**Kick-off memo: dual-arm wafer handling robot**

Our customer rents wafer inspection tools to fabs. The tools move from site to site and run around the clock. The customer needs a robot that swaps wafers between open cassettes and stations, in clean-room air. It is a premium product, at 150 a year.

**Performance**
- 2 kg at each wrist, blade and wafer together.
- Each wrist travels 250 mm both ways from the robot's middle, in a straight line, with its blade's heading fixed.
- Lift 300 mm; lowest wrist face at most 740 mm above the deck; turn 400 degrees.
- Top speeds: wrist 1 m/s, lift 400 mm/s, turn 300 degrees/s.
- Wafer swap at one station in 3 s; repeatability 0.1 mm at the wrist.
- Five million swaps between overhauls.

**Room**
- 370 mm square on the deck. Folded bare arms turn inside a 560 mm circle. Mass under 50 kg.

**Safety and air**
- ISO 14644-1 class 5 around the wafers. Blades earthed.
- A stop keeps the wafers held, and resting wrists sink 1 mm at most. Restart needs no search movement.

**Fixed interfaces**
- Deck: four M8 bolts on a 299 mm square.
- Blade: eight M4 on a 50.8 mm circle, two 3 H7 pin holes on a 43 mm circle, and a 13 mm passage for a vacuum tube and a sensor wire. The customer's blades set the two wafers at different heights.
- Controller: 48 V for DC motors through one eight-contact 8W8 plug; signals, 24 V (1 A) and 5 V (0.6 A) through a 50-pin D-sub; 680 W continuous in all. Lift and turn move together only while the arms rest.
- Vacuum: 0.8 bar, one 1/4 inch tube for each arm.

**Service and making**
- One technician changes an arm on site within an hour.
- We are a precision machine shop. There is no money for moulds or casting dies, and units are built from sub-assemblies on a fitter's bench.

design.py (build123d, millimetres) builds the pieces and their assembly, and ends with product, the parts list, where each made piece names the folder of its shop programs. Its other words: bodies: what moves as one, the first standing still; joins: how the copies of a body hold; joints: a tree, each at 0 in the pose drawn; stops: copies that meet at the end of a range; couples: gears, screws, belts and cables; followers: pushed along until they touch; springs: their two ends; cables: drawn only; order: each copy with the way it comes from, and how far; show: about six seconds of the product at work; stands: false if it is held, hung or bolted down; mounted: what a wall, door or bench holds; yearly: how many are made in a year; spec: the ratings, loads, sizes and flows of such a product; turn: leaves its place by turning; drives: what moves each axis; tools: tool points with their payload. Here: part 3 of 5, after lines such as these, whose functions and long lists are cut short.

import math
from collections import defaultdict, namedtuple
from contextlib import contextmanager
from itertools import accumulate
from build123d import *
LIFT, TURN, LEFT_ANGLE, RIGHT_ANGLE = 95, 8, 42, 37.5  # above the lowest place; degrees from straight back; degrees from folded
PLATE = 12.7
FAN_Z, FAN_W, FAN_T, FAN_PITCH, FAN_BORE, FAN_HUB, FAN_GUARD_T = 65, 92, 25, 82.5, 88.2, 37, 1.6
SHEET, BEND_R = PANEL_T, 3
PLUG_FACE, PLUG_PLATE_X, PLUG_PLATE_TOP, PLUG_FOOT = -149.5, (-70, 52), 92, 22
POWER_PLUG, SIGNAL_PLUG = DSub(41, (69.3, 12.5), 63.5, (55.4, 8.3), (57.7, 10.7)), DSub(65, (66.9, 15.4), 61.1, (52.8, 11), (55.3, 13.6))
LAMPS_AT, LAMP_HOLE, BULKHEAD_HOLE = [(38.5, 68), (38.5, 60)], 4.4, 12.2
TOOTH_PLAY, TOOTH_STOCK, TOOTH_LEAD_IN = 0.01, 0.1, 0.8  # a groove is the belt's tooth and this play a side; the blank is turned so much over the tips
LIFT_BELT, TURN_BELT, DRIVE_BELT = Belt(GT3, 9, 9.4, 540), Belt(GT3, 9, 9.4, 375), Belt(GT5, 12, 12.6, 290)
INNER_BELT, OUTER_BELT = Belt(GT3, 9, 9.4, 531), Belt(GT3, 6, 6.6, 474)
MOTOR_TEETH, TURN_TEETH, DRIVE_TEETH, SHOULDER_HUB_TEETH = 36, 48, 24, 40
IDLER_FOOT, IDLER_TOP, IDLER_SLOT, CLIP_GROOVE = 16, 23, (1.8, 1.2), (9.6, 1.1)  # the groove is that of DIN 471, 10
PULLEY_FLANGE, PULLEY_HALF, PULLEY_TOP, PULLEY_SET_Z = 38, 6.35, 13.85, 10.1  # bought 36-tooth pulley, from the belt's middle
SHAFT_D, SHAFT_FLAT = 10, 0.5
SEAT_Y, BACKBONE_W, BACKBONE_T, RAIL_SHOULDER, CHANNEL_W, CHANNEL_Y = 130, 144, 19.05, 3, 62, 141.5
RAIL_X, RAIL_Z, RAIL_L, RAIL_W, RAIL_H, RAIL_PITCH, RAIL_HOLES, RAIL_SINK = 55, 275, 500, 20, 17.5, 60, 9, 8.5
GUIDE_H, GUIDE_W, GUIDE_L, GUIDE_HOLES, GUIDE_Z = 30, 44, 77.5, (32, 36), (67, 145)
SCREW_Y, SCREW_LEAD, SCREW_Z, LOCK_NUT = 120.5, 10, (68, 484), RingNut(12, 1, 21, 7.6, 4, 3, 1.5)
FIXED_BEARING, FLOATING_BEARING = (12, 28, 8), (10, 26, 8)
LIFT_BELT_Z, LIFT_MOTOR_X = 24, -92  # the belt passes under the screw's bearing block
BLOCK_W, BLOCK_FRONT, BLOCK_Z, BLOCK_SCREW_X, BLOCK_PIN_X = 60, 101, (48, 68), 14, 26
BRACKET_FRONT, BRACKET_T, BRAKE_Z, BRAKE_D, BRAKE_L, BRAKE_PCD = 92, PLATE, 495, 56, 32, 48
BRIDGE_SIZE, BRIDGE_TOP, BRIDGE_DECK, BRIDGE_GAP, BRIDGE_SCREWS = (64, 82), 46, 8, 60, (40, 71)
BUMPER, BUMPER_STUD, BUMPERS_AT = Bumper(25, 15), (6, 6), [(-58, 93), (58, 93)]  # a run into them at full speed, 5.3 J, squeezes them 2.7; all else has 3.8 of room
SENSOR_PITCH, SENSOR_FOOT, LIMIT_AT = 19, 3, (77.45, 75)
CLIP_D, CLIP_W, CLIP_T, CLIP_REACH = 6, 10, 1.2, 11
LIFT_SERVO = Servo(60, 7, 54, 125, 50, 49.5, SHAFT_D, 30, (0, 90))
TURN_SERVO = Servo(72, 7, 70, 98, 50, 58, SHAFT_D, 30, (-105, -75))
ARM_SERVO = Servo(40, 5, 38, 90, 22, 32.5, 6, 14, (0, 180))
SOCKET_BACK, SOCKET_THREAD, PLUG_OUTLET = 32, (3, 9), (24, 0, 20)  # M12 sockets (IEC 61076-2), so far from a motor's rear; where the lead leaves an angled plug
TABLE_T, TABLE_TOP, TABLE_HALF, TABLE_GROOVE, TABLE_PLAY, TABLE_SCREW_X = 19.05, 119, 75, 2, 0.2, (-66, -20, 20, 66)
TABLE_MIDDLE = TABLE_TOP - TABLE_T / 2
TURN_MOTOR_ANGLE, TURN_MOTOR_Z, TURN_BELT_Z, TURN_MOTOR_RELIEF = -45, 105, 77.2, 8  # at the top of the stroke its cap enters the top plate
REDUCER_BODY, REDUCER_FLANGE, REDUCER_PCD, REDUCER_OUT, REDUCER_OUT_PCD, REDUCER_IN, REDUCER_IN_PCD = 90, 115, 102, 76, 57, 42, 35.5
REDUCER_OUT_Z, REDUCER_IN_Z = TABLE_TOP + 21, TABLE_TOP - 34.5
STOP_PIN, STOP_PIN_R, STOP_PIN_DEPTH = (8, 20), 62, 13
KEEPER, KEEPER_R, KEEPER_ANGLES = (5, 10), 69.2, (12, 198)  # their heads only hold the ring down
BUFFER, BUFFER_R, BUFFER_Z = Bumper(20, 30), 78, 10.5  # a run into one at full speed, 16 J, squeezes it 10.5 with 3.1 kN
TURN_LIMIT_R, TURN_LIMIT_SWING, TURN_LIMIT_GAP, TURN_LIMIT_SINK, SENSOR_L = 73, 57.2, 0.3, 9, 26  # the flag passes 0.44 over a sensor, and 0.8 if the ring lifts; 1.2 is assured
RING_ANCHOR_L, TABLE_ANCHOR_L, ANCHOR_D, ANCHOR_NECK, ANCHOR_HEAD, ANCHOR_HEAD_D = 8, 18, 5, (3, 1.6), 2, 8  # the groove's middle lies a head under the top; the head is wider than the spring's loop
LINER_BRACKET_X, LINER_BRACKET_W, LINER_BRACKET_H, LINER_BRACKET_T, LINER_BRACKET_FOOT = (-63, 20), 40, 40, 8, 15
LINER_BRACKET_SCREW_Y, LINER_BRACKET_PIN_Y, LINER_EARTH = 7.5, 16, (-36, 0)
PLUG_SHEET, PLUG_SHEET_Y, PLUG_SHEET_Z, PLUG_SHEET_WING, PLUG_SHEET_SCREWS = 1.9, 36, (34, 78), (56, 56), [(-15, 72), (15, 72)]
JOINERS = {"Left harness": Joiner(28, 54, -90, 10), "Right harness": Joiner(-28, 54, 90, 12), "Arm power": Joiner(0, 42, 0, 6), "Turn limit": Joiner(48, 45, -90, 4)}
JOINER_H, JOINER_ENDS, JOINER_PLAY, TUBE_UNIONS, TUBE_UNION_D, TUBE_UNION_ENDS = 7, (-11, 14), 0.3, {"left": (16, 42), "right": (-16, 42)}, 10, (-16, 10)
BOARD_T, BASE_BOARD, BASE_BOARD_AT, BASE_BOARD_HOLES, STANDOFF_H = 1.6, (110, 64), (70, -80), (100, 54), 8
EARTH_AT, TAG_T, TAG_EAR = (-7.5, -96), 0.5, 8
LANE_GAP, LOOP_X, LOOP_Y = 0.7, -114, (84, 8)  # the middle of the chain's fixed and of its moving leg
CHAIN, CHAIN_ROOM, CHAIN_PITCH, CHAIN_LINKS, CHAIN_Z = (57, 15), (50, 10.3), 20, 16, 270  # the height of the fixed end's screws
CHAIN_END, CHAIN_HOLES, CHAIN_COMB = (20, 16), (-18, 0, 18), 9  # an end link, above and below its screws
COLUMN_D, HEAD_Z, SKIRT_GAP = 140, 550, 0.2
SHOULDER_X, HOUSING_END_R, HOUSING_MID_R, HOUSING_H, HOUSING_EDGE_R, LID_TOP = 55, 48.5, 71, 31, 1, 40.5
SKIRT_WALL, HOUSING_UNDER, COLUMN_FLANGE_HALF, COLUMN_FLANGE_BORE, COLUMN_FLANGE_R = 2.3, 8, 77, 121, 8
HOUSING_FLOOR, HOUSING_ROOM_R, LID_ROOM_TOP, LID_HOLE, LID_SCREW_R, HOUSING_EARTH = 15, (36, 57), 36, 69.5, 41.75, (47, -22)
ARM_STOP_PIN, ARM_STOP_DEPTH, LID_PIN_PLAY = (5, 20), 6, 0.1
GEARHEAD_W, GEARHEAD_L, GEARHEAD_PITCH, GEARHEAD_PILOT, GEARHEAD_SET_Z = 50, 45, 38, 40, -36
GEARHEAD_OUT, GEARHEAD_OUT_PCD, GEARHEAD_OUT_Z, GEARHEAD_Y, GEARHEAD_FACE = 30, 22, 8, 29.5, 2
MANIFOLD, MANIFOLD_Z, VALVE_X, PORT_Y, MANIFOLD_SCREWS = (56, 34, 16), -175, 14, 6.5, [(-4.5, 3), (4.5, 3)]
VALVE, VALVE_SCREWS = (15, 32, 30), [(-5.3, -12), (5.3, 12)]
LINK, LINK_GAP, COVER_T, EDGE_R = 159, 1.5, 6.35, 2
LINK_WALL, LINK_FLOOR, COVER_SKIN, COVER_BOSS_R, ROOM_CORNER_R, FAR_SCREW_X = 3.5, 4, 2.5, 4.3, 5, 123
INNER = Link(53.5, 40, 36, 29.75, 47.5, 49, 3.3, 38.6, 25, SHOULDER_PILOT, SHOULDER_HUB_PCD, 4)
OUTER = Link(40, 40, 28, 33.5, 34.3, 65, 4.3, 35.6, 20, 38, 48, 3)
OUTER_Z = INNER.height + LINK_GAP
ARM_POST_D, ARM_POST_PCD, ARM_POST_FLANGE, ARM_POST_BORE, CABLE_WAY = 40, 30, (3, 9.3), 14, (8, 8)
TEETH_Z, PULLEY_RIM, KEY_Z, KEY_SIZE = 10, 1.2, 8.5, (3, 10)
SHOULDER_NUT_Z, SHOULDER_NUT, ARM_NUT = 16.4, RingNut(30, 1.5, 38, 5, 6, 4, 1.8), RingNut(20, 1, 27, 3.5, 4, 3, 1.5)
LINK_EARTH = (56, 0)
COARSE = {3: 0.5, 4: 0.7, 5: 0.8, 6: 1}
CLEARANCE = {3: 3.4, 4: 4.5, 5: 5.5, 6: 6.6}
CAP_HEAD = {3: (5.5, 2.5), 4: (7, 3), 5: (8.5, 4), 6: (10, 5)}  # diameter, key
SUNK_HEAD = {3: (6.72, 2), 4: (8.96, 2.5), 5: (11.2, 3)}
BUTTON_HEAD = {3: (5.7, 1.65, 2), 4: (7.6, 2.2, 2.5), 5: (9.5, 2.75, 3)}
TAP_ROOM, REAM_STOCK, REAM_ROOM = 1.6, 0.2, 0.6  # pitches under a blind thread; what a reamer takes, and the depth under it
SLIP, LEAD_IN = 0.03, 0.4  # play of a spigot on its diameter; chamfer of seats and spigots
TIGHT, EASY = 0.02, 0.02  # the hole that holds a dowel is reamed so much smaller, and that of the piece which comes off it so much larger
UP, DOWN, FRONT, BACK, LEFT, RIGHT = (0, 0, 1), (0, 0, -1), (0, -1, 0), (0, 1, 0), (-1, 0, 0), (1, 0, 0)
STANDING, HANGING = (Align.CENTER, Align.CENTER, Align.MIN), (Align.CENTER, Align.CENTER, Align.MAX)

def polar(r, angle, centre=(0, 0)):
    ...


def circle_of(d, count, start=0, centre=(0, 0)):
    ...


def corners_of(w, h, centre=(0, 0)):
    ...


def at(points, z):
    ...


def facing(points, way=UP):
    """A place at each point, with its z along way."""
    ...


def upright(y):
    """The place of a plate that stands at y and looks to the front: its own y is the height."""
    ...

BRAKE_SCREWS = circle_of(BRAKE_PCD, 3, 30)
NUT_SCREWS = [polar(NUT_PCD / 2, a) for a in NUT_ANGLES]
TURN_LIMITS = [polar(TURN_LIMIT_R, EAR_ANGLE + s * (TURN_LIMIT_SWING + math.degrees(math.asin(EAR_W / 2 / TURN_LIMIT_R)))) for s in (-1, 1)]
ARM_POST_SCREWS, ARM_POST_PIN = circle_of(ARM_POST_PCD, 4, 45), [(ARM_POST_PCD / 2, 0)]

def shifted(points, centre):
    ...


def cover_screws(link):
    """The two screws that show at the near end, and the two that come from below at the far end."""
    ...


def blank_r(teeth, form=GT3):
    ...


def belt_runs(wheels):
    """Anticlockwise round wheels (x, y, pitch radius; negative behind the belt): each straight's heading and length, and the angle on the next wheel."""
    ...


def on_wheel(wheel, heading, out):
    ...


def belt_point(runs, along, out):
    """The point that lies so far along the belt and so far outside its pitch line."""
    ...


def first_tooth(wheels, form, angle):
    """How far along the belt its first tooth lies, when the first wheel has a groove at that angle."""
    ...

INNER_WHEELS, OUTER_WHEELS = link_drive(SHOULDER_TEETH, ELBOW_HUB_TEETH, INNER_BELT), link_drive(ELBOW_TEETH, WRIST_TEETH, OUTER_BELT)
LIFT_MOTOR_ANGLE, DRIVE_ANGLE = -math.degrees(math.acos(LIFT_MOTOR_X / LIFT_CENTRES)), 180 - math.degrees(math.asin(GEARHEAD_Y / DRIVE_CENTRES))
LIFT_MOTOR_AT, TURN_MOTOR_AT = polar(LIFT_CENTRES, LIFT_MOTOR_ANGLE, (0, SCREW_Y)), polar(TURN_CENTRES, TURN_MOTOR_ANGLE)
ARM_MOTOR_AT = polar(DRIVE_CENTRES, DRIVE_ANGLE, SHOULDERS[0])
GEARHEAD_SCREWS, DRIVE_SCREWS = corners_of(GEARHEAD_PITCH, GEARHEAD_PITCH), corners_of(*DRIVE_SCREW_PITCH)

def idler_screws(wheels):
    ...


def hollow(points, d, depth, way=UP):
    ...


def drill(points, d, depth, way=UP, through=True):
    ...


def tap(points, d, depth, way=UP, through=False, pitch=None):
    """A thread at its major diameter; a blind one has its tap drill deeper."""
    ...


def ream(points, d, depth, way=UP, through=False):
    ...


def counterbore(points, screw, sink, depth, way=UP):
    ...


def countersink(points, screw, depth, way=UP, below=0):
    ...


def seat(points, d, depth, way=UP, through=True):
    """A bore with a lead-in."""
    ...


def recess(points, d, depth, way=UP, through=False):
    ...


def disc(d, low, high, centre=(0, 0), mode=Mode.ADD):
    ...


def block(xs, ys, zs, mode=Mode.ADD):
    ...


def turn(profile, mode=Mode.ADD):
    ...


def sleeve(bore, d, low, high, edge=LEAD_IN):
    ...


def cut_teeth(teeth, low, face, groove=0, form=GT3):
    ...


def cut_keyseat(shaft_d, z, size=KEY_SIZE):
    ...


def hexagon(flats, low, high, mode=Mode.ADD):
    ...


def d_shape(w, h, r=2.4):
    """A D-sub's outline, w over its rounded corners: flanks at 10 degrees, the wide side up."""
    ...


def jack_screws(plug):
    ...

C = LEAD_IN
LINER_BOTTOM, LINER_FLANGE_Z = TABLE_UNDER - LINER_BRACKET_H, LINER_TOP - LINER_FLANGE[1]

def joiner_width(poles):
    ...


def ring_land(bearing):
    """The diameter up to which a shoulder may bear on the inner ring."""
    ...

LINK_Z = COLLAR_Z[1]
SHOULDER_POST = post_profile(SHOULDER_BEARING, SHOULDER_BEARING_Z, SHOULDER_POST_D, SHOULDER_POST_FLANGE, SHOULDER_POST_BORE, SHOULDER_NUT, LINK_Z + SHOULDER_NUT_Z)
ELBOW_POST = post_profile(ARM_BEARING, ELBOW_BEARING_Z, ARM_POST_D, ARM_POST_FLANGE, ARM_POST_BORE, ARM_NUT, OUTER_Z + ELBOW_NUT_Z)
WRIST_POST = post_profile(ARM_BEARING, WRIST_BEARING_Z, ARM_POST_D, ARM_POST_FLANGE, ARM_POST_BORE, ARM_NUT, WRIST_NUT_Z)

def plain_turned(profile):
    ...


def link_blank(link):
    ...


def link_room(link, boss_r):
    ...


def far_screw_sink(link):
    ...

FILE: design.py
def link_body(link, wheels):
    rim, (near, far), floor = link.height - COVER_T, cover_screws(link), ARM_POST_FLANGE[0]
    with BuildPart() as body:
        add(link_blank(link))
        block((-LINK, LINK), (-LINK, LINK), (rim, link.height), Mode.SUBTRACT)  # the cover's seat ends on the far joint's axis
        with BuildSketch(Plane.XY.offset(LINK_FLOOR)):
            add(link_room(link, link.boss_r))
        extrude(amount=link.height, mode=Mode.SUBTRACT)
        seat([(0, 0, 0)], link.pilot, LINK_FLOOR, DOWN)
        drill(at(circle_of(link.pcd, 6), LINK_FLOOR), CLEARANCE[link.screw], LINK_FLOOR)
        recess([(LINK, 0, LINK_FLOOR)], ARM_POST_D, LINK_FLOOR - floor)
        ream([(0, link.pcd / 2, LINK_FLOOR)], 3 + EASY, LINK_FLOOR, through=True)
        drill(at(shifted(ARM_POST_PIN, (LINK, 0)), floor), 3 - REAM_STOCK, floor)
        ream(at(shifted(ARM_POST_PIN, (LINK, 0)), floor), 3 + EASY, 2)  # the step keeps the post's dowel from falling out
        tap([(*LINK_EARTH, LINK_FLOOR)], 3, LINK_FLOOR, through=True)
        countersink(at(shifted(ARM_POST_SCREWS, (LINK, 0)), 0), 3, floor, DOWN)
        countersink(at(idler_screws(wheels), 0), 4, LINK_FLOOR, DOWN)
        tap(at(near, rim), 3, 6.5)
        counterbore(at(far, 0), 3, far_screw_sink(link), rim, DOWN)
    return body.part


def link_cover(link):
    rim, (near, far) = link.height - COVER_T, cover_screws(link)
    with BuildPart() as cover:
        add(link_blank(link))
        block((-LINK, LINK - 0.15), (-LINK, LINK), (rim, link.height), Mode.INTERSECT)
        with BuildSketch(Plane.XY.offset(rim)):
            add(link_room(link, COVER_BOSS_R))
        extrude(amount=COVER_T - COVER_SKIN, mode=Mode.SUBTRACT)
        counterbore(at(near, link.height), 3, 3.6, COVER_T)
        tap(at(far, rim), 3, 4.1, DOWN)
    return cover.part


def make_inner_link():
    return link_body(INNER, INNER_WHEELS)


def make_outer_link():
    return link_body(OUTER, OUTER_WHEELS)


def make_inner_cover():
    return link_cover(INNER)


def make_outer_cover():
    return link_cover(OUTER)


# ---- Bought fasteners

def shank(d, length, low=0):
    return [(0, -length), (d / 2, -length, 0.1 * d), (d / 2, low)]


def make_cap_screw(d, length):
    head, key = CAP_HEAD[d]
    with BuildPart() as screw:
        turn([*shank(d, length), (head / 2, 0), (head / 2, d, 0.1 * d), (0, d)])
        hexagon(key, 0.45 * d, d, Mode.SUBTRACT)
    return screw.part


def make_sunk_screw(d, length):
    head, key = SUNK_HEAD[d]
    with BuildPart() as screw:
        turn([*shank(d, length, (d - head) / 2), (head / 2, 0), (0, 0)])
        hexagon(key, -0.44 * d, 0, Mode.SUBTRACT)
    return screw.part


def make_button_screw(d, length):
    head, height, key = BUTTON_HEAD[d]
    with BuildPart() as screw:
        with BuildSketch(Plane.XZ):
            with BuildLine():
                Polyline((0.2 * head, height), (0, height), (0, -length), (0.4 * d, -length), (d / 2, 0.1 * d - length), (d / 2, 0), (head / 2, 0), (head / 2, 0.15 * height))
                ThreePointArc((head / 2, 0.15 * height), (0.37 * head, 0.7 * height), (0.2 * head, height))
            make_face()
        revolve(axis=Axis.Z)
        hexagon(key, 0.4 * height, height, Mode.SUBTRACT)
    return screw.part


def make_set_screw(d, length):
    with BuildPart() as screw:
        turn([*shank(d, length), (0, 0)])
        hexagon(d / 2, -0.39 * length, 0, Mode.SUBTRACT)
    return screw.part


def make_shoulder_screw():
    d, length = KEEPER
    with BuildPart() as screw:
        turn([*shank(4, 8), (d / 2, 0), (d / 2, length), (4.5, length), (4.5, length + 4, 0.4), (0, length + 4)])
        hexagon(2.5, length + 2, length + 4, Mode.SUBTRACT)
    return screw.part


def make_dowel(d, length):
    return plain_turned([(0, 0), (d / 2, 0, 0.1 * d), (d / 2, length, 0.1 * d), (0, length)])


def make_nut(d, flats, height):
    with BuildPart() as nut:
        hexagon(flats, 0, height)
        hollow([(0, 0, height)], d, height)
    return nut.part


def make_ring_nut(size):
    with BuildPart() as nut:
        turn([(size.d / 2, 0), (size.outside / 2, 0, 0.3), (size.outside / 2, size.height, 0.3), (size.d / 2, size.height)])
        with PolarLocations(size.outside / 2, size.slots):
            Box(2 * size.slot_depth, size.slot_w, size.height, align=STANDING, mode=Mode.SUBTRACT)
    return nut.part


def make_hex_spacer(length):
    with BuildPart() as spacer:
        hexagon(5, 0, length)
        turn([*shank(3, 6), (0, 0)])
        hollow([(0, 0, length)], 3, length - 1)
    return spacer.part


def make_earth_tag(d):
    with BuildPart() as tag:
        with BuildSketch():
            Circle(d)
            SlotOverall(2 * TAG_EAR + 3, 3)
            Circle(d / 2 + 0.1, mode=Mode.SUBTRACT)
        extrude(amount=TAG_T)
    return tag.part


def make_spring_anchor(length):
    r, (neck, width), groove = ANCHOR_D / 2, ANCHOR_NECK, length - ANCHOR_HEAD
    with BuildPart() as anchor:
        hexagon(ANCHOR_D, 0, 2)
        turn([*shank(3, 6), (r - 0.1, 0), (r - 0.1, groove - width / 2), (neck / 2, groove - width / 2), (neck / 2, groove + width / 2), (ANCHOR_HEAD_D / 2, groove + width / 2), (ANCHOR_HEAD_D / 2, length, 0.3), (0, length)])
    return anchor.part


def make_cable_clip():
    """Its screw stands at the origin, and the cables run along y."""
    r = CLIP_D / 2 + CLIP_T
    with BuildPart() as clip:
        with BuildSketch(Plane.XZ):
            with Locations((-CLIP_REACH, 0)):
                Rectangle(CLIP_REACH + CLIP_W / 2, 2 * CLIP_T, align=Align.MIN)
            with Locations((-CLIP_REACH, r)):
                Circle(r)
                Circle(CLIP_D / 2, mode=Mode.SUBTRACT)
        extrude(amount=CLIP_W / 2, both=True)
        fillet(clip.edges().filter_by(Axis.Z).group_by(Axis.X)[-1], 0.4 * CLIP_W)
        hollow([(0, 0, 2 * CLIP_T)], CLEARANCE[4], 2 * CLIP_T)
    return clip.part


def make_key(width, length):
    with BuildPart() as key:
        with BuildSketch(Plane.YZ):
            SlotOverall(length, width, rotation=90)
        extrude(amount=width)
    return key.part


def make_circlip():
    with BuildPart() as clip:
        turn(sleeve(CLIP_GROOVE[0], 13.2, 0, 1, 0.05))
        block((4, 8), (-0.8, 0.8), (0, 1), Mode.SUBTRACT)
    return clip.part


# ---- Bought drive parts

def make_inner_ring(bearing):
    return plain_turned([(bearing[0] / 2, 0, 0.3), (ring_land(bearing) / 2, 0), (ring_land(bearing) / 2, bearing[2]), (bearing[0] / 2, bearing[2], 0.3)])


def make_outer_ring(bearing):
    """With its balls and its shields, which lie below the rings' faces."""
    (bore, d, width), inside = bearing, ring_land(bearing) / 2 + 0.25
    rim = (d - 0.2 * (d - bore)) / 2
    return plain_turned([(inside, 0.3), (rim, 0.3), (rim, 0), (d / 2, 0, 0.3), (d / 2, width, 0.3), (rim, width), (rim, width - 0.3), (inside, width - 0.3)])


def make_belt(wheels, belt, angle):
    form, runs = belt.form, belt_runs(wheels)
    middles, root = [first_tooth(wheels, form, angle) + k * form.pitch for k in range(round(belt.length / form.pitch))], 0.97 * (form.flank - form.offset)
    teeth = [[belt_point(runs, middle + along, 2 * TOOTH_PLAY - form.line - depth) for along, depth in ((-root, 0), (0, form.depth), (root, 0))] for middle in middles]
    with BuildPart() as loop:
        with BuildLine() as back:
            for a, b, heading, _, wrap in runs:
                Line(on_wheel(a, heading, form.back), on_wheel(b, heading, form.back))
                ThreePointArc(*(on_wheel(b, heading + t * wrap, form.back) for t in (0, 0.5, 1)))
        inside = Wire([edge for tooth, after in zip(teeth, teeth[1:] + teeth[:1]) for edge in (Edge.make_three_point_arc(*tooth), Edge.make_line(tooth[2], after[0]))])
        extrude(Face(back.wire(), [inside]).moved(Pos(0, 0, -belt.width / 2)), belt.width, dir=UP, clean=False)
    return loop.part


def make_motor_pulley():
    tip, rim, face = blank_r(MOTOR_TEETH), PULLEY_FLANGE / 2, PULLEY_HALF - PULLEY_RIM
    with BuildPart() as pulley:
        turn([(SHAFT_D / 2, -PULLEY_HALF, C), (rim, -PULLEY_HALF), (rim, -face), (tip, -face), (tip, face), (rim, face), (rim, PULLEY_HALF), (10, PULLEY_HALF), (10, PULLEY_TOP, C), (SHAFT_D / 2, PULLEY_TOP, C)])
        cut_teeth(MOTOR_TEETH, -face, 2 * face)
        hollow([(10, 0, PULLEY_SET_Z)], 4, 7, RIGHT)
        hollow([(0, 10, PULLEY_SET_Z)], 4, 7, BACK)
    return pulley.part


def servo_sockets(servo, outlet=DOWN):
    """The place of each socket on the can: its z points outward, its x the way that the lead leaves."""
    return [Rot(0, 0, angle) * Plane((servo.can / 2, 0, servo.length - SOCKET_BACK), x_dir=outlet, z_dir=RIGHT).location for angle in servo.sockets]


def make_servo_case(servo, bore):
    """Its flange's face is z = 0 and its shaft looks down; the encoder is under the cap at the top."""
    cap = servo.length - 22
    with BuildPart() as case:
        with BuildSketch():
            RectangleRounded(servo.flange, servo.flange, servo.flange / 8.5)
        extrude(amount=servo.plate)
        turn([(0, -2), (servo.pilot / 2 - SLIP / 2, -2, C), (servo.pilot / 2 - SLIP / 2, 1), (servo.can / 2, 1), (servo.can / 2, cap, 1), (servo.can / 2 - 2, cap), (servo.can / 2 - 2, servo.length, 2), (0, servo.length)])
        with Locations(*servo_sockets(servo)):
            Cylinder(6, 2 * SOCKET_THREAD[1])
        hollow(at(corners_of(servo.pitch, servo.pitch), servo.plate), bore, servo.plate)
        hollow([(0, 0, -2)], servo.shaft + 0.2, 22.2, DOWN)
    return case.part


def make_motor_plug():
    (low, high), (reach, _, height) = SOCKET_THREAD, PLUG_OUTLET
    with BuildPart() as plug:
        turn([(6, low), (7.5, low, 0.5), (7.5, 14, 0.5), (6.8, 14), (6.8, height + 7, 2), (0, height + 7), (0, high), (6, high)])
        with Locations(Plane((0, 0, height), z_dir=RIGHT).location):
            Cone(5.8, 4.5, reach, align=STANDING)
    return plug.part


def flatted(low, high, d=SHAFT_D):
    block((d / 2 - SHAFT_FLAT, SHAFT_D), (-SHAFT_D, SHAFT_D), (low, high), Mode.SUBTRACT)


def make_servo_shaft(servo):
    with BuildPart() as shaft:
        turn([*shank(servo.shaft, servo.reach, 20), (0, 20)])
        flatted(-servo.reach, -5, servo.shaft)
    return shaft.part


def make_gearhead_housing():
    """Its mounting face is z = 0 and it hangs below; the motor goes on its lower end."""
    pilot, bore = (GEARHEAD_PILOT - SLIP) / 2, GEARHEAD_OUT / 2 + 0.2
    with BuildPart() as housing:
        with BuildSketch():
            RectangleRounded(GEARHEAD_W, GEARHEAD_W, 6)
        extrude(amount=-GEARHEAD_L)
        turn([(0, 0), (pilot, 0), (pilot, 5.5, C), (0, 5.5)])
        turn([(0, -GEARHEAD_L), (ARM_SERVO.pilot / 2, -GEARHEAD_L), (ARM_SERVO.pilot / 2, -25.2), (18.2, -25.2), (18.2, -7.8), (bore, -7.8), (bore, 5.5), (0, 5.5)], Mode.SUBTRACT)
        hollow(at(GEARHEAD_SCREWS, 0), 4, 8)
        hollow(at(corners_of(ARM_SERVO.pitch, ARM_SERVO.pitch), -GEARHEAD_L), 3, 8, DOWN)
        hollow([(0, GEARHEAD_W / 2, GEARHEAD_SET_Z)], 4, GEARHEAD_W / 2, BACK)  # for the set screw's key
    return housing.part


def make_gearhead_output():
    flange = (GEARHEAD_OUT - SLIP) / 2
    with BuildPart() as output:
        turn([(18, -25), (18, -8), (flange, -8), (flange, GEARHEAD_OUT_Z, 0.3), (0, GEARHEAD_OUT_Z), (0, -10), (16, -10), (16, -25)])
        hollow(at(circle_of(GEARHEAD_OUT_PCD, 6), GEARHEAD_OUT_Z), 3, 6.5)
    return output.part


def make_wave_generator():
    bore = (ARM_SERVO.shaft + SLIP) / 2
    with BuildPart() as generator:
        turn([(bore, -41, 0.3), (7, -41), (7, -24.8), (15.8, -24.8), (15.8, -17), (bore, -17)])
        hollow([(7, 0, GEARHEAD_SET_Z)], 3, 6, RIGHT)
    return generator.part


def make_reducer_housing():
    with BuildPart() as housing:
        turn([(17.95, -27.5), (REDUCER_BODY / 2 - SLIP / 2, -27.5, 0.8), (REDUCER_BODY / 2 - SLIP / 2, 0), (REDUCER_FLANGE / 2, 0), (REDUCER_FLANGE / 2, 9), (REDUCER_BODY / 2, 9), (REDUCER_BODY / 2, 20, 0.8),
              (REDUCER_OUT / 2 + 0.2, 20), (REDUCER_OUT / 2 + 0.2, 2), (17.95, 2)])
        hollow(at(circle_of(REDUCER_PCD, 12), 9), CLEARANCE[4], 9)
    return housing.part


def make_reducer_output():
    top = REDUCER_OUT_Z - TABLE_TOP
    with BuildPart() as output:
        turn([(17.7, 2.3), (REDUCER_OUT / 2 - SLIP / 2, 2.3), (REDUCER_OUT / 2 - SLIP / 2, top, 0.3), (17.7, top)])
        hollow(at(circle_of(REDUCER_OUT_PCD, 12), top), 4, 6)
    return output.part


def make_reducer_input():
    low = REDUCER_IN_Z - TABLE_TOP
    with BuildPart() as shaft:
        turn([(14.5, low), (REDUCER_IN / 2 - SLIP / 2, low, 0.3), (REDUCER_IN / 2 - SLIP / 2, -27.8), (17.5, -27.8), (17.5, 22, 0.5), (14.5, 22)])
        hollow(at(circle_of(REDUCER_IN_PCD, 6), low), 3, 5, DOWN)
    return shaft.part


def rail_section(play):
    w, n, h = RAIL_W / 2 + play, 7.3 + play, RAIL_H
    half = [(w, 0), (w, 0.45 * h), (n, 0.58 * h), (n, 0.68 * h), (w, 0.8 * h), (w, h - 1 + play), (w - 1, h + play)]
    return Face(Wire.make_polygon([(x, 0, z) for x, z in half] + [(-x, 0, z) for x, z in half[::-1]]))


def make_rail():
    with BuildPart() as rail:
        extrude(rail_section(0), RAIL_L / 2, both=True)
        with Locations((0, 0, RAIL_H)):
            with GridLocations(1, RAIL_PITCH, 1, RAIL_HOLES):
                CounterBoreHole(3, 4.75, RAIL_SINK)
    return rail.part


def make_guide_block():
    with BuildPart() as guide:
        block((-GUIDE_W / 2, GUIDE_W / 2), (-25.25, 25.25), (4.6, GUIDE_H))
        block((1 - GUIDE_W / 2, GUIDE_W / 2 - 1), (-GUIDE_L / 2, GUIDE_L / 2), (4.6, GUIDE_H - 1.2))
        extrude(rail_section(0.05), GUIDE_L, both=True, mode=Mode.SUBTRACT)
        hollow(at(corners_of(*GUIDE_HOLES), GUIDE_H), 5, 6)
    return guide.part


SCREW_END, LOCK_NUT_Z = LIFT_BELT_Z - PULLEY_HALF, BLOCK_Z[1] - 2 * FIXED_BEARING[2]
BRAKE_KEY, BRAKE_KEY_Z = (2, 8), BRAKE_Z + 8


def make_ball_screw():
    (low, high), clip, neck, groove = SCREW_Z, SCREW_Z[1] + FLOATING_BEARING[2], CLIP_GROOVE[0] / 2, CLIP_GROOVE[1]
    with BuildPart() as screw:
        turn([(0, SCREW_END), (5, SCREW_END, 0.5), (5, 39), (6, 39, 0.5), (6, low), (8, low), (8, high), (5, high), (5, clip), (neck, clip), (neck, clip + groove), (5, clip + groove),
              (5, BRAKE_Z, 0.3), (4, BRAKE_Z), (4, BRAKE_Z + 16, 0.5), (0, BRAKE_Z + 16)])
        flatted(SCREW_END, 38.5)
        cut_keyseat(8, BRAKE_KEY_Z, BRAKE_KEY)
    return screw.part


def make_ball_nut():
    with BuildPart() as nut:
        turn([(8.1, -10), (24, -10), (24, 0), (14, 0), (14, 47, 0.8), (8.1, 47)])
        Box(50, 40, 120, mode=Mode.INTERSECT)
        hollow(at(NUT_SCREWS, 0), 5.5, 10)
    return nut.part


def make_brake_body():
    with BuildPart() as brake:
        turn([(7.5, 0), (BRAKE_D / 2, 0), (BRAKE_D / 2, BRAKE_L, 0.6), (7.5, BRAKE_L), (7.5, 8.1), (20.6, 8.1), (20.6, 2.9), (7.5, 2.9)])
        hollow(at(BRAKE_SCREWS, BRAKE_L), 3.2, BRAKE_L)
    return brake.part


def make_brake_rotor():
    with BuildPart() as rotor:
        turn([(4, 3), (20.25, 3), (20.25, 8), (7, 8), (7, 13), (4, 13)])
        block((0, 5), (-1, 1), (0, 13), Mode.SUBTRACT)
    return rotor.part


def make_bumper(size):
    return plain_turned([*shank(*BUMPER_STUD), (size.d / 2, 0), (size.d / 2, size.height, 0.5), (0, size.height)])


CHAIN_R, CHAIN_WALL = (LOOP_Y[0] - LOOP_Y[1]) / 2, (CHAIN[1] - CHAIN_ROOM[1]) / 2
CHAIN_TOP = (CHAIN_LINKS * CHAIN_PITCH - math.pi * CHAIN_R + CHAIN_Z + TABLE_MIDDLE + LIFT) / 2 + CHAIN_END[0]  # the centre of its bend rolls half as far as the carriage


def make_chain_end():
    """It lies on y = 0 with its screws at z = 0; the lines are tied to the comb at its lower end."""
    above, below = CHAIN_END
    with BuildPart() as end:
        block((-CHAIN[0] / 2, CHAIN[0] / 2), (-CHAIN[1], 0), (-6, above))
        block((-CHAIN_ROOM[0] / 2, CHAIN_ROOM[0] / 2), (-CHAIN[1], -CHAIN_WALL), (-6, above), Mode.SUBTRACT)
        block((-CHAIN[0] / 2, CHAIN[0] / 2), (-CHAIN[1], CHAIN_WALL - CHAIN[1]), (above - 7, above))
        with Locations((0, -0.75 * CHAIN_WALL, -below)):
            with GridLocations(CHAIN_COMB, 1, 6, 1):
                Box(4, CHAIN_WALL / 2, below, align=STANDING)
        countersink([(x, -CHAIN_WALL, 0) for x in CHAIN_HOLES], 3, CHAIN_WALL, FRONT)
    return end.part


# ---- Bought electric and vacuum parts

def make_slot_sensor():
    with BuildPart() as sensor:
        Box(25.4, 7, SENSOR_FOOT, align=STANDING)
        Box(13, 7, 14, align=STANDING)
        block((-2.5, 2.5), (-4, 4), (6, 14), Mode.SUBTRACT)
        hollow([(s * SENSOR_PITCH / 2, 0, SENSOR_FOOT) for s in (-1, 1)], 3.2, SENSOR_FOOT)
    return sensor.part


def make_barrel_sensor():
    return plain_turned([*shank(5, SENSOR_L), (0, 0)])


def make_fan_frame():
    with BuildPart() as frame:
        with BuildSketch(Plane.XY, Plane.XY.offset(FAN_T - 4)):
            RectangleRounded(FAN_W, FAN_W, 4)
        extrude(amount=4)
        disc(FAN_W - 0.4, 0, FAN_T)
        disc(FAN_BORE, 0, FAN_T, mode=Mode.SUBTRACT)
        turn([(0, 0), (FAN_HUB / 2, 0), (FAN_HUB / 2, 3), (4, 3), (4, 16), (0, 16)])
        with PolarLocations((FAN_BORE + FAN_HUB) / 4, 4):
            Box((FAN_BORE - FAN_HUB) / 2 + 2, 4.2, 3, align=STANDING)
        hollow(at(corners_of(FAN_PITCH, FAN_PITCH), FAN_T), 4.3, FAN_T)
    return frame.part


def make_fan_rotor():
    with BuildPart() as blade:
        for r, lean in ((FAN_HUB / 2 - 3, 55), (FAN_BORE / 2 - 5, 36)):
            with BuildSketch(Plane((r, 0, 14), (0, *polar(1, lean)), RIGHT)):
                Rectangle(18 / math.sin(math.radians(lean)), 1.2)
        loft(ruled=True)
    with BuildPart() as rotor:
        turn([(4.1, 3.3), (FAN_HUB / 2, 3.3), (FAN_HUB / 2, FAN_T - 0.5, 1.5), (0, FAN_T - 0.5), (0, 16.3), (4.1, 16.3)])
        with PolarLocations(0, 7):
            add(blade.part)
    return rotor.part


def make_fan_guard():
    with BuildPart() as guard:
        with BuildSketch():
            for r in range(44, 11, -8):
                Circle(r)
                Circle(r - 1.6, mode=Mode.SUBTRACT)
            for angle in (45, 135):
                Rectangle(FAN_PITCH * math.sqrt(2), 2, rotation=angle)
            with Locations(*corners_of(FAN_PITCH, FAN_PITCH)):
                Circle(4.2)
                Circle(2.2, mode=Mode.SUBTRACT)
        extrude(amount=FAN_GUARD_T)
    return guard.part


def make_d_sub(plug, contacts, d):
    with BuildPart() as socket:
        with BuildSketch():
            RectangleRounded(*plug.flange, 1)
        extrude(amount=0.8)
        extrude(d_shape(*plug.rear), 7, dir=DOWN)
        extrude(d_shape(*plug.shell), 6.8, dir=UP)
        extrude(d_shape(*(side - 1 for side in plug.shell)).moved(Pos(0, 0, 1.5)), 6, dir=UP, mode=Mode.SUBTRACT)
        with Locations(*at(contacts, 1.5)):
            Cylinder(d / 2, 4.8, align=STANDING)
        hollow([(x, 0, 0.8) for x, _ in jack_screws(plug)], 3.1, 0.8)
    return socket.part


def make_power_connector():
    return make_d_sub(POWER_PLUG, [((k - 3.5) * 6.35, 0) for k in range(8)], 3.6)


def make_signal_connector():
    return make_d_sub(SIGNAL_PLUG, [((k - (count - 1) / 2) * 2.77, y) for count, y in ((17, 2.84), (16, 0), (17, -2.84)) for k in range(count)], 1)


def make_lamp():
    return plain_turned([(0, -10), (1.8, -10), (2.5, -SHEET - 0.4), (2.5, -SHEET), (LAMP_HOLE / 2 - 0.05, -SHEET), (LAMP_HOLE / 2 - 0.05, 0), (2.8, 0), (2.8, 1, 0.3), (1.5, 1), (1.5, 2.6, 0.9), (0, 2.6)])


def make_bulkhead():
    with BuildPart() as union:
        hexagon(14, 0, 5)
        turn([(0, -18), (6, -18, 0.8), (6, 6, 0.4), (0, 6)])
        turn([(0, -18), (2, -18), (2, -9), (1.5, -9), (1.5, -7), (3.175, -7), (3.175, 1), (4.8, 1), (4.8, 3), (4.2, 3), (4.2, 6), (0, 6)], Mode.SUBTRACT)
    return union.part


def make_tube_union():  # takes a 4 mm tube at each end
    low, high = TUBE_UNION_ENDS
    with BuildPart() as union:
        hexagon(12, 0, 4)
        turn([(0, low), (TUBE_UNION_D / 2, low, 0.8), (TUBE_UNION_D / 2, 0), (4.5, 0), (4.5, high, 0.5), (0, high)])
        turn([(0, low), (2, low), (2, low + 11), (1.5, low + 11), (1.5, high - 11), (2, high - 11), (2, high), (0, high)], Mode.SUBTRACT)
    return union.part


def make_joiner_socket(poles):
    """It snaps into the plate from behind, and the plate's face is z = 0."""
    w, h = joiner_width(poles) / 2, JOINER_H / 2
    with BuildPart() as socket:
        block((-w, w), (-h, h), (JOINER_ENDS[0], 6))
        block((-w - 2, w + 2), (-h, h), (-PLUG_SHEET - 1.5, -PLUG_SHEET))
        block((-w - 0.6, w + 0.6), (-2, 2), (0, 1.5))
        block((-1.5, 1.5), (h, h + 0.5), (3.5, 5))  # the catch for the plug's latch
        block((1.5 - w, w - 1.5), (1 - h, h - 1), (-1, 6), Mode.SUBTRACT)
    return socket.part


def make_joiner_plug(poles):
    w, h, end = joiner_width(poles) / 2 - 1.55, JOINER_H / 2, JOINER_ENDS[1]
    with BuildPart() as plug:
        block((-w, w), (1.05 - h, h - 1.05), (-0.5, 6))
        block((-w, w), (-h, h), (6, end))
        with BuildSketch(Plane.YZ):
            Polygon((h, 11), (h + 0.6, 11), (h + 0.6, 3.5), (h + 0.05, 3.5), (h + 0.6, 1.5), (h + 1.6, 1.5), (h + 1.6, end), (h, end), align=None)
        extrude(amount=1.5, both=True)
    return plug.part


def make_release_collar():  # takes a 1/4 inch tube
    return plain_turned([(3.2, 2), (4.75, 2), (4.75, 3), (4.2, 3), (4.2, 7), (6, 7), (6, 9.5, 0.6), (3.2, 9.5, 0.5)])


def make_valve():
    with BuildPart() as valve:
        Box(VALVE[0], VALVE[1], 10, align=STANDING)
        Box(VALVE[0], 17, VALVE[2], align=STANDING)
        hollow(at(VALVE_SCREWS, 10), 3.2, 10)
        hollow([(0, s * PORT_Y, 0) for s in (-1, 1)], 2, 6, DOWN)
        block((-1, 1), (-PORT_Y, PORT_Y), (4, 6), Mode.SUBTRACT)
    return valve.part


def make_vacuum_sensor():
    with BuildPart() as sensor:
        hexagon(9, 0, 4)
        turn([*shank(5, 4), (4.4, 0), (4.4, 15, 0.8), (0, 15)])
    return sensor.part


def make_fitting(tube):
    with BuildPart() as fitting:
        hexagon(8, 0, 9)
        turn([*shank(5, 4), (3.8, 0), (3.8, 13, 0.5), (0, 13)])
        hollow([(0, 0, 13)], tube, 10)
        hollow([(0, 0, 13)], 2, 17)
    return fitting.part


# ---- The pieces

NICKEL = "satin nickel"


def made(name, material="aluminium 6061-T6", finish="clear anodised aluminium", **more):
    return {name: {"folder": name.lower().replace(" ", "_"), "material": material, "finish": finish, **more}}


def bought(name, sold_as, material, finish, grams, **more):
    return {name: {"bought": sold_as, "material": material, "finish": finish, "grams": grams, **more}}


def threads(d, points, depth, way=UP, pitch=None, male=False):
    return [{"male": male, "d": d, "pitch": pitch or COARSE[d], "from": list(p), "to": [c - depth * w for c, w in zip(p, way)]} for p in points]


def servo_pieces(name, servo, sold_as, grams, shaft_grams, tapped=()):
    sockets = [threads(12, [tuple((place * Pos(0, 0, SOCKET_THREAD[1])).position)], SOCKET_THREAD[1] - 1, (*polar(1, angle), 0), 1, True)[0] for place, angle in zip(servo_sockets(servo), servo.sockets)]
    sold_as += ", with battery-less multi-turn absolute encoder, RS-485"
    return bought(f"{name} motor", sold_as, "steel", "black paint", grams - shaft_grams, threads=[*sockets, *tapped]) | bought(f"{name} motor shaft", sold_as, "steel", "bright steel", shaft_grams)


def belt_piece(name, belt):
    sold_as = f"timing belt {belt.form.name}, polyurethane with aramid cords, {belt.width} wide, endless, {belt.length} long, {belt.form.newtons * belt.width} N ({name.lower()})"
    return bought(name, sold_as, "polyurethane rubber", "black rubber", round(0.0007 * belt.form.pitch * belt.length * belt.width, 1), flexible=True)


def bearing_pieces(name, sold_as, grams):
    return bought(f"{name} inner ring", sold_as, "bearing steel", "ground steel", 0.4 * grams) | bought(f"{name} outer ring", sold_as, "bearing steel", "ground steel", 0.6 * grams)


def post_piece(name, nut, profile):
    top = profile[-1][1]
    return made(name, "stainless steel 303", "stainless steel", threads=threads(nut.d, [(0, 0, top)], top - profile[-3][1], pitch=nut.pitch, male=True))


def nut_piece(name, kind, nut, material, grams):
    sold_as = f"{kind} M{nut.d}x{nut.pitch}, {nut.slots} slots, {nut.outside} x {nut.height}"
    return bought(name, sold_as, material, "nickel", grams, threads=threads(nut.d, ORIGIN, nut.height, DOWN, nut.pitch))


ORIGIN = [(0, 0, 0)]
BALL_SCREW = "ball screw and nut 16 x 10, thread 416 long, 10.8 kN, ends machined"
REDUCER = "strain wave reducer, hollow unit 25, 50 to 1, 39 N m, bore 29"
GEARHEAD = "strain wave reducer, gearhead 14 with output flange, 50 to 1, 5.4 N m, 18 peak, 550 N radial, 13 N m tilting"
ENERGY_CHAIN = f"energy chain, inside {CHAIN_ROOM[0]} x {CHAIN_ROOM[1]}, R{CHAIN_R:g}, {CHAIN_LINKS} links of {CHAIN_PITCH}, with end links"
UNION = "push-in bulkhead union M12x1, 1/4 inch to 4 mm tube"
BRAKE, FAN = "spring-applied brake 1 N m, 24 V 9 W, bore 8, 56 x 32, flange", "axial fan 92 x 92 x 25 with brushless motor, 24 V 2.9 W, 87 m3/h"

PIECES = {name: entry for group in [
    *[made(n, finish=NICKEL) for n in ("Base plate", "Top plate", "Column", "Column flange", "Shoulder housing", "Housing lid", "Collar", "Inner link", "Outer link", "Inner cover", "Outer cover", "Wrist flange")],
    made("Carriage table", threads=threads(5, at(TURN_LIMITS, 0), TABLE_T - TURN_LIMIT_SINK, DOWN, 0.5)),
    made("Corner post", "aluminium 6063-T6", NICKEL),
    *[made(n, "aluminium 5052-H32", NICKEL) for n in ("Front panel", "Fan panel", "Plain panel", "Connector plate")],
    *[made(n, "aluminium 5052-H32") for n in ("Cable guide", "Hanger", "Plug plate")],
    *[made(n) for n in ("Backbone", "Bearing block", "Brake bracket", "Nut block", "Motor bridge", "Carriage plate", "Gusset", "Buffer block", "Turn hub", "Liner bracket", "Drive plate", "Manifold")],
    made("Stop ring", "aluminium 7075-T6", "hard anodised aluminium"), made("Turn flag", "mild steel S235", "zinc steel"),
    *[made(n, finish="hard anodised aluminium") for n in ("Turn pulley", "Drive pulley", "Shoulder hub", "Elbow hub", "Wrist hub", "Shoulder pulley", "Elbow pulley")],
    post_piece("Shoulder post", SHOULDER_NUT, SHOULDER_POST), post_piece("Elbow post", ARM_NUT, ELBOW_POST), post_piece("Wrist post", ARM_NUT, WRIST_POST),
    *[made(n, "stainless steel 303", "stainless steel") for n in ("Shoulder spacer", "Elbow spacer", "Wrist spacer", "Idler stud")],
    *[made(n, "stainless steel 304", "stainless steel") for n in ("Bearing cap", "Lift flag", "Cable cover", "Ring spring")],
    *[made(n, "acetal (POM)", "white plastic") for n in ("Cable liner", "Coil drum")],
    *[made(n, "FR4", "green") for n in ("Base board", "Column board")],
    servo_pieces("Lift", LIFT_SERVO, "DC servo motor 48 V 200 W, 0.64 N m, 1.9 peak, 3000 rpm, T- and B-coded sockets", 1500, 30),
    servo_pieces("Turn", TURN_SERVO, "DC servo motor 48 V 330 W, 0.8 N m, 2.4 peak, 4000 rpm, L- and A-coded sockets", 1700, 30, threads(4, at(corners_of(TURN_SERVO.pitch, TURN_SERVO.pitch), 0), TURN_SERVO.plate, DOWN)),
    *[servo_pieces(f"{side} arm", ARM_SERVO, f"DC servo motor 48 V 60 W, 0.16 N m, 0.45 peak, 3500 rpm, {codes} sockets", 420, 8)
      for side, codes in (("Left", "L- and A-coded"), ("Right", "T- and B-coded"))],
    *[bought(name, f"angled plug M12x1, screened, {kind}", "PA6", "black plastic", 18, threads=threads(12, [(0, 0, SOCKET_THREAD[0])], SOCKET_THREAD[1] - SOCKET_THREAD[0], DOWN, 1))
      for name, kind in (("Motor plug L", "L-coded, 63 V 16 A"), ("Motor plug T", "T-coded, 63 V 12 A"), ("Encoder plug A", "A-coded, 5 poles"), ("Encoder plug B", "B-coded, 5 poles"))],
    bought("Gearhead housing", GEARHEAD, "alloy steel", "grey steel", 180,
           threads=threads(4, at(GEARHEAD_SCREWS, 0), 8) + threads(3, at(corners_of(ARM_SERVO.pitch, ARM_SERVO.pitch), -GEARHEAD_L), 8, DOWN)),
    bought("Gearhead output", GEARHEAD, "alloy steel", "bright steel", 115, threads=threads(3, at(circle_of(GEARHEAD_OUT_PCD, 6), GEARHEAD_OUT_Z), 6.5)),
    bought("Gearhead wave generator", GEARHEAD, "alloy steel", "bright steel", 45, threads=threads(3, [(7, 0, GEARHEAD_SET_Z)], 4, RIGHT)),
    bought("Reducer housing", REDUCER, "alloy steel", "grey steel", 1428),
    bought("Reducer output", REDUCER, "bearing steel", "bright steel", 420, threads=threads(4, at(circle_of(REDUCER_OUT_PCD, 12), REDUCER_OUT_Z - TABLE_TOP), 6)),
    bought("Reducer input shaft", REDUCER, "alloy steel", "bright steel", 200, threads=threads(3, at(circle_of(REDUCER_IN_PCD, 6), REDUCER_IN_Z - TABLE_TOP), 5, DOWN)),
    bought("Rail", "profile rail 20, 500 long", "bearing steel", "ground steel", 1105),
    bought("Guide block", "profile rail carriage 20, standard, 17.8 kN", "bearing steel", "ground steel", 300, threads=threads(5, at(corners_of(*GUIDE_HOLES), GUIDE_H), 6)),
    bought("Ball screw", BALL_SCREW, "bearing steel", "bright steel", 660, threads=threads(12, [(0, 0, 39)], LOCK_NUT_Z + 1 - 39, DOWN, 1, True)),
    bought("Ball nut", BALL_SCREW, "bearing steel", "grey steel", 241),
    bought("Brake", BRAKE, "steel", "zinc steel", 360), bought("Brake rotor", BRAKE, "steel", "black", 25),
    bearing_pieces("Shoulder bearing", "angular contact bearing 71806, 30 x 42 x 7, 25 degrees, sealed, matched flush pair, 4.2 kN", 25),
    bearing_pieces("Arm bearing", "angular contact bearing 71804, 20 x 32 x 7, 25 degrees, sealed, matched flush pair, 3.7 kN", 18),
    bearing_pieces("Liner bearing", "deep groove ball bearing 6806, 30 x 42 x 7, shielded, 4.5 kN", 26),
    bearing_pieces("Fixed bearing", "angular contact bearing 7001, 12 x 28 x 8, matched pair", 22), bearing_pieces("Floating bearing", "BEARING 6000", 19),
    bought("Motor pulley", "timing pulley 3GT, 36 teeth, 9 mm belt, bore 10", "aluminium 6061", "aluminium", 33,
           threads=threads(4, [(10, 0, PULLEY_SET_Z)], 5, RIGHT) + threads(4, [(0, 10, PULLEY_SET_Z)], 5, BACK)),
    belt_piece("Lift belt", LIFT_BELT), belt_piece("Turn belt", TURN_BELT),
    *[belt_piece(f"{side} {name} belt", belt) for side in ("Left", "Right") for name, belt in (("drive", DRIVE_BELT), ("inner", INNER_BELT), ("outer", OUTER_BELT))],
    bearing_pieces("Idler bearing", "double-row ball bearing 3900, 10 x 22 x 10, shielded", 16),
    nut_piece("Shoulder nut", "slotted ring or lock nut", SHOULDER_NUT, "brass", 17), nut_piece("Arm nut", "slotted ring or lock nut", ARM_NUT, "brass", 7.6),
    nut_piece("Lock nut", "self-locking bearing nut GUK", LOCK_NUT, "steel", 12),
    bought("Key", "parallel key DIN 6885 A 3 x 3 x 10", "steel", "bright steel", 0.7), bought("Brake key", "parallel key DIN 6885 A 2 x 2 x 8", "steel", "bright steel", 0.2),
    bought("Circlip", "shaft circlip DIN 471 10 x 1", "spring steel", "black steel", 0.4, flexible=True),
    *[bought(name, f"polyurethane {kind} {size.d} x {size.height}, 90 Shore A, with M6 stud", "polyurethane", "black rubber", grams, threads=threads(BUMPER_STUD[0], ORIGIN, BUMPER_STUD[1], male=True))
      for name, kind, size, grams in (("Bumper", "bumper with steel face", BUMPER, 16), ("Buffer", "buffer", BUFFER, 15))],
    bought("Keeper", "shoulder screw 5 x 10, M4, 12.9", "alloy steel 12.9", "black steel", 4, threads=threads(4, ORIGIN, 8, male=True)),
    *[bought(name, f"hardened dowel pin {d} m6 x {length}, steel, ISO 8734", "hardened steel, 60 HRC", "ground steel", grams) for name, (d, length), grams in (("Stop pin", STOP_PIN, 7.8), ("Arm stop pin", ARM_STOP_PIN, 3))],
    *[bought(f"Energy chain {end} end", ENERGY_CHAIN, "PA6", "black plastic", 55) for end in ("fixed", "moving")],
    bought("Slot sensor", "slotted optical sensor 5 to 24 V, 5 mm slot", "PBT", "black plastic", 3),
    bought("Turn limit sensor", "inductive proximity sensor M5 x 0.5, 1.5 mm, normally closed, 10 to 30 V", "stainless steel", "stainless steel", 4, threads=threads(5, ORIGIN, SENSOR_L, pitch=0.5, male=True)),
    *[bought(name, f"spring anchor M3 with groove and head, {ANCHOR_D} x {length}", "stainless steel", "stainless steel", grams, threads=threads(3, ORIGIN, 6, male=True))
      for name, length, grams in (("Ring anchor", RING_ANCHOR_L, 1.7), ("Table anchor", TABLE_ANCHOR_L, 3.1))],
    bought("Cable clip", f"nylon P-clip {CLIP_D} mm, {CLIP_W} wide, M4", "PA6", "black plastic", 0.65, flexible=True),
    *[bought(f"{name} {half}", f"wire-to-wire {kind}, {joiner.poles} poles, 3 mm pitch, keyed, 5 A", "PA6", "black plastic", round(0.6 + 0.2 * joiner.poles, 1))
      for name, joiner in JOINERS.items() for half, kind in (("socket", "snap-in panel socket"), ("plug", "latching plug"))],
    bought("Tube union", "push-in bulkhead union M10x1, 4 mm tube", "brass", "nickel", 14, threads=threads(TUBE_UNION_D, ORIGIN, -TUBE_UNION_ENDS[0], pitch=1, male=True)),
    bought("Tube union nut", "lock nut M10x1, 12 across flats", "brass", "nickel", 1.2, threads=threads(TUBE_UNION_D, ORIGIN, 3, DOWN, 1)),
    *[bought(f"Earth tag M{d}", f"toothed solder tag M{d} with two ears", "brass", "tin", 0.3) for d in (3, 4)],
    bought("Fan frame", FAN, "PBT", "black plastic", 50), bought("Fan rotor", FAN, "PBT", "dark grey plastic", 34),
    bought("Fan guard", "wire finger guard for 92 mm fans", "steel", "chrome", 20),
    bought("Power connector", "D-sub 8W8 panel connector, 20 A contacts", "steel", "nickel", 28), bought("Signal connector", "D-sub 50-pin panel connector, 5 A contacts", "steel", "nickel", 20),
    bought("Jack screw", "D-sub jack screw M3, hexagon 5 x 5", "brass", "nickel", 1, threads=threads(3, ORIGIN, 6, male=True)),
    bought("Board spacer", "hexagon standoff M3 x 8, male and female", "brass", "nickel", 1.4, threads=threads(3, ORIGIN, 6, male=True) + threads(3, [(0, 0, STANDOFF_H)], STANDOFF_H - 1)),
    bought("Vacuum lamp", "panel LED 3 mm in a snap-in holder, 2 V 10 mA", "PA6", "black plastic", 0.5),
    bought("Bulkhead union", UNION, "brass", "dark nickel", 16, threads=threads(12, ORIGIN, 18, pitch=1, male=True)),
    bought("Bulkhead nut", "lock nut M12x1, 14 across flats", "brass", "nickel", 1.4, threads=threads(12, ORIGIN, 3, DOWN, 1)),
    bought("Release collar", UNION, "acetal", "#e8502a plastic", 0.4),
    bought("Earth washer", "earthing washer 3.2 x 12 x 0.8", "stainless steel", "stainless steel", 0.7),
    bought("Valve", "3/2 solenoid valve for vacuum, normally open, 15 mm, manifold mounting, 24 V 1 W", "PBT", "black plastic", 35),
    bought("Vacuum sensor", "vacuum switch M5, 0 to -100 kPa, 24 V", "stainless steel", "stainless steel", 8, threads=threads(5, ORIGIN, 4, male=True)),
    *[bought(name, f"push-in fitting M5, {tube} tube", "brass", "nickel", 3, threads=threads(5, ORIGIN, 4, male=True)) for name, tube in (("Inlet fitting", "4 mm"), ("Outlet fitting", "1/8 inch"))],
    {name: {"bought": sold_as, "finish": "stainless steel"} for name, sold_as in (
        ("Nut M3", "ISO4032 M3"), ("Nut M4", "ISO4032 M4"), ("Sensor nut", "ISO4035 M5x0.5"), ("Washer M4", "ISO7089 M4"), ("Washer M5", "ISO7089 M5"), ("Clinch standoff", "STANDOFF M3x10"))},
] for name, entry in group.items()}


# ---- Where every copy sits, on which body, and in which order it goes in
# Set screws, ring nuts, and all screws of the drives and arms go in with medium threadlocker.

placed, bodies, joins, joints, stops, couples, springs, drives, tools, cables = defaultdict(list), {"frame": []}, [], [], [], [], [], [], [], []
order = [[]]
STANDARDS = {"Cap screw": "ISO4762 M", "Sunk screw": "ISO10642 M", "Button screw": "ISO7380 M", "Set screw": "ISO4026 M", "Dowel": "ISO2338 "}


def rounded(vector):
    return [round(c, 4) for c in vector]


def aim(place, way=UP):
    return rounded((place * Pos(way)).position - place.position)


def point(place, local=(0, 0, 0)):
    return rounded((place * Pos(local)).position)


def copy_of(piece, body, place):
    placed[piece].append(place)
    bodies.setdefault(body, []).append(f"{piece}-{len(placed[piece])}")
    return bodies[body][-1]


def put(piece, body, places, way=UP, travel=60):
    """Copies that go in together, each from its own way."""
    places = places if isinstance(places, list) else [places]
    names, steps = [copy_of(piece, body, p) for p in places], defaultdict(list)
    for name, place in zip(names, places):
        steps[tuple(aim(place, way))].append(name)
    order[-1] += [{"put": copies, "from": list(direction), "travel": travel} for direction, copies in steps.items()]
    return names


def unit(parts, way=UP, travel=60):
    """The parts (piece, body, place) of one bought unit."""
    names = [copy_of(*part) for part in parts]
    order[-1].append({"put": names, "from": aim(parts[0][2], way), "travel": travel})
    return names


def fasten(kind, d, length, body, frame, points, way=UP, clear=12):
    piece = f"{kind} {'' if kind == 'Dowel' else 'M'}{d}x{length}"
    PIECES[piece] = {"bought": f"{STANDARDS[kind]}{d}x{length}", "finish": "stainless steel"}
    return put(piece, body, [frame * p for p in facing(points, way)], travel=length + clear)


def cap(*args, **more):
    return fasten("Cap screw", *args, **more)


def sunk(*args, **more):
    return fasten("Sunk screw", *args, **more)


def button(*args):
    return fasten("Button screw", *args)


def press(names, other):
    joins.extend([name, other, "press"] for name in names)


def dowels(into, *args):
    names = fasten("Dowel", *args)
    press(names, into)
    return names


@contextmanager
def aside(name, way, travel):
    order.append([])
    yield
    steps = order.pop()
    order[-1] += [{"group": name, "steps": steps}, {"put": [f"@{name}"], "from": list(way), "travel": travel}]


def wind(piece, body, place):
    order[-1].append({"put": [copy_of(piece, body, place)], "in_place": "wound"})
    return bodies[body][-1]


def hinge(name, on, moves, place, span=None):
    joints.append({"name": name, "type": "hinge", "on": on, "moves": moves, "at": point(place), "axis": list(UP), **({"range": sorted(span)} if span else {})})


def bearing(name, inner_body, outer_body, place, way=UP, travel=70):
    return unit([(f"{name} inner ring", inner_body, place), (f"{name} outer ring", outer_body, place)], way, travel)


def motor_pulley(body, place, way):
    pulley, = put("Motor pulley", body, place, way, 40)
    fasten("Set screw", 4, 5, body, place, [(SHAFT_D / 2 - SHAFT_FLAT + 5, 0, PULLEY_SET_Z)], RIGHT)
    fasten("Set screw", 4, 5, body, place, [(0, SHAFT_D / 2 + 5, PULLEY_SET_Z)], BACK)
    return pulley


def slot_sensor(body, place):
    put("Slot sensor", body, place, travel=20)
    cap(3, 8, body, place, [(s * SENSOR_PITCH / 2, 0, SENSOR_FOOT) for s in (-1, 1)])


def motor_plugs(body, places, codes):
    """Lift and turn differ in their codes, and so do left and right, so that no lead can be crossed."""
    for piece, code, place in zip(("Motor plug", "Encoder plug"), codes, places):
        put(f"{piece} {code}", body, place, travel=8)


def earth_tag(d, length, body, place):
    put(f"Earth tag M{d}", body, place, travel=10)
    button(d, length, body, place, [(0, 0, TAG_T)])


def cable_clips(places):
    put("Cable clip", "frame", places, travel=15)
    put("Washer M4", "frame", [place * Pos(0, 0, 2 * CLIP_T) for place in places], travel=10)
    for place in places:
        button(4, 10, "frame", place, [(0, 0, 2 * CLIP_T + 0.8)])


def spin(angle):
    return Rot(0, 0, angle)


FRAME, CARRIAGE = Location(), Pos(0, 0, LIFT)
TURNED = CARRIAGE * spin(TURN)
HEAD = TURNED * Pos(0, 0, HEAD_Z)
SPINE, SCREW, FLIPPED = upright(SEAT_Y), Pos(0, SCREW_Y), Rot(180, 0, 0)
PLUGS, BASE_TAG = upright(PLUG_FACE), Location((*EARTH_AT, PLATE), (0, 0, 90))
LIFT_MOTOR = Location((*LIFT_MOTOR_AT, BRIDGE_TOP), (0, 0, LIFT_MOTOR_ANGLE))
TURN_MOTOR = CARRIAGE * Location((*TURN_MOTOR_AT, TURN_MOTOR_Z), (0, 0, TURN_MOTOR_ANGLE))
ARM_MOTOR, HOUSING_TAG = Pos(*ARM_MOTOR_AT, GEARHEAD_FACE - GEARHEAD_L) * FLIPPED, Location((*HOUSING_EARTH, HOUSING_UNDER), (0, 0, 90)) * FLIPPED  # on an arm's side
LIFT_PLUGS, TURN_PLUGS = [LIFT_MOTOR * p for p in servo_sockets(LIFT_SERVO)], [TURN_MOTOR * p for p in servo_sockets(TURN_SERVO)]
ARM_PLUGS = [ARM_MOTOR * p for p in servo_sockets(ARM_SERVO, UP)]
PLUG_SHEET_FACE, LINER_TAG = CARRIAGE * Plane.YZ.offset(LINER_BRACKET_X[0]).location, CARRIAGE * Pos(*LINER_EARTH, LINER_BOTTOM) * FLIPPED
PLUG_SHEET_TAG = PLUG_SHEET_FACE * Pos(*PLUG_SHEET_SCREWS[1], -PLUG_SHEET) * FLIPPED
Arm = namedtuple("Arm", "name sign angle side shoulder inner outer wrist")


def joiner_place(name):
    y, z, angle, _ = JOINERS[name]
    return PLUG_SHEET_FACE * Location((y, z), angle)


def arm_places(name, sign, angle):
    side = HEAD * spin(90 - 90 * sign)
    shoulder = side * Pos(SHOULDER_X, 0)
    inner = shoulder * Location((0, 0, LINK_Z), (0, 0, sign * angle))
    outer = inner * Location((LINK, 0, OUTER_Z), (0, 0, 180 - 2 * sign * angle))
    return Arm(name, sign, angle, side, shoulder, inner, outer, outer * Location((LINK, 0, 0), (0, 0, sign * (angle - 90))))


ARMS = [arm_places("left", -1, LEFT_ANGLE), arm_places("right", 1, RIGHT_ANGLE)]
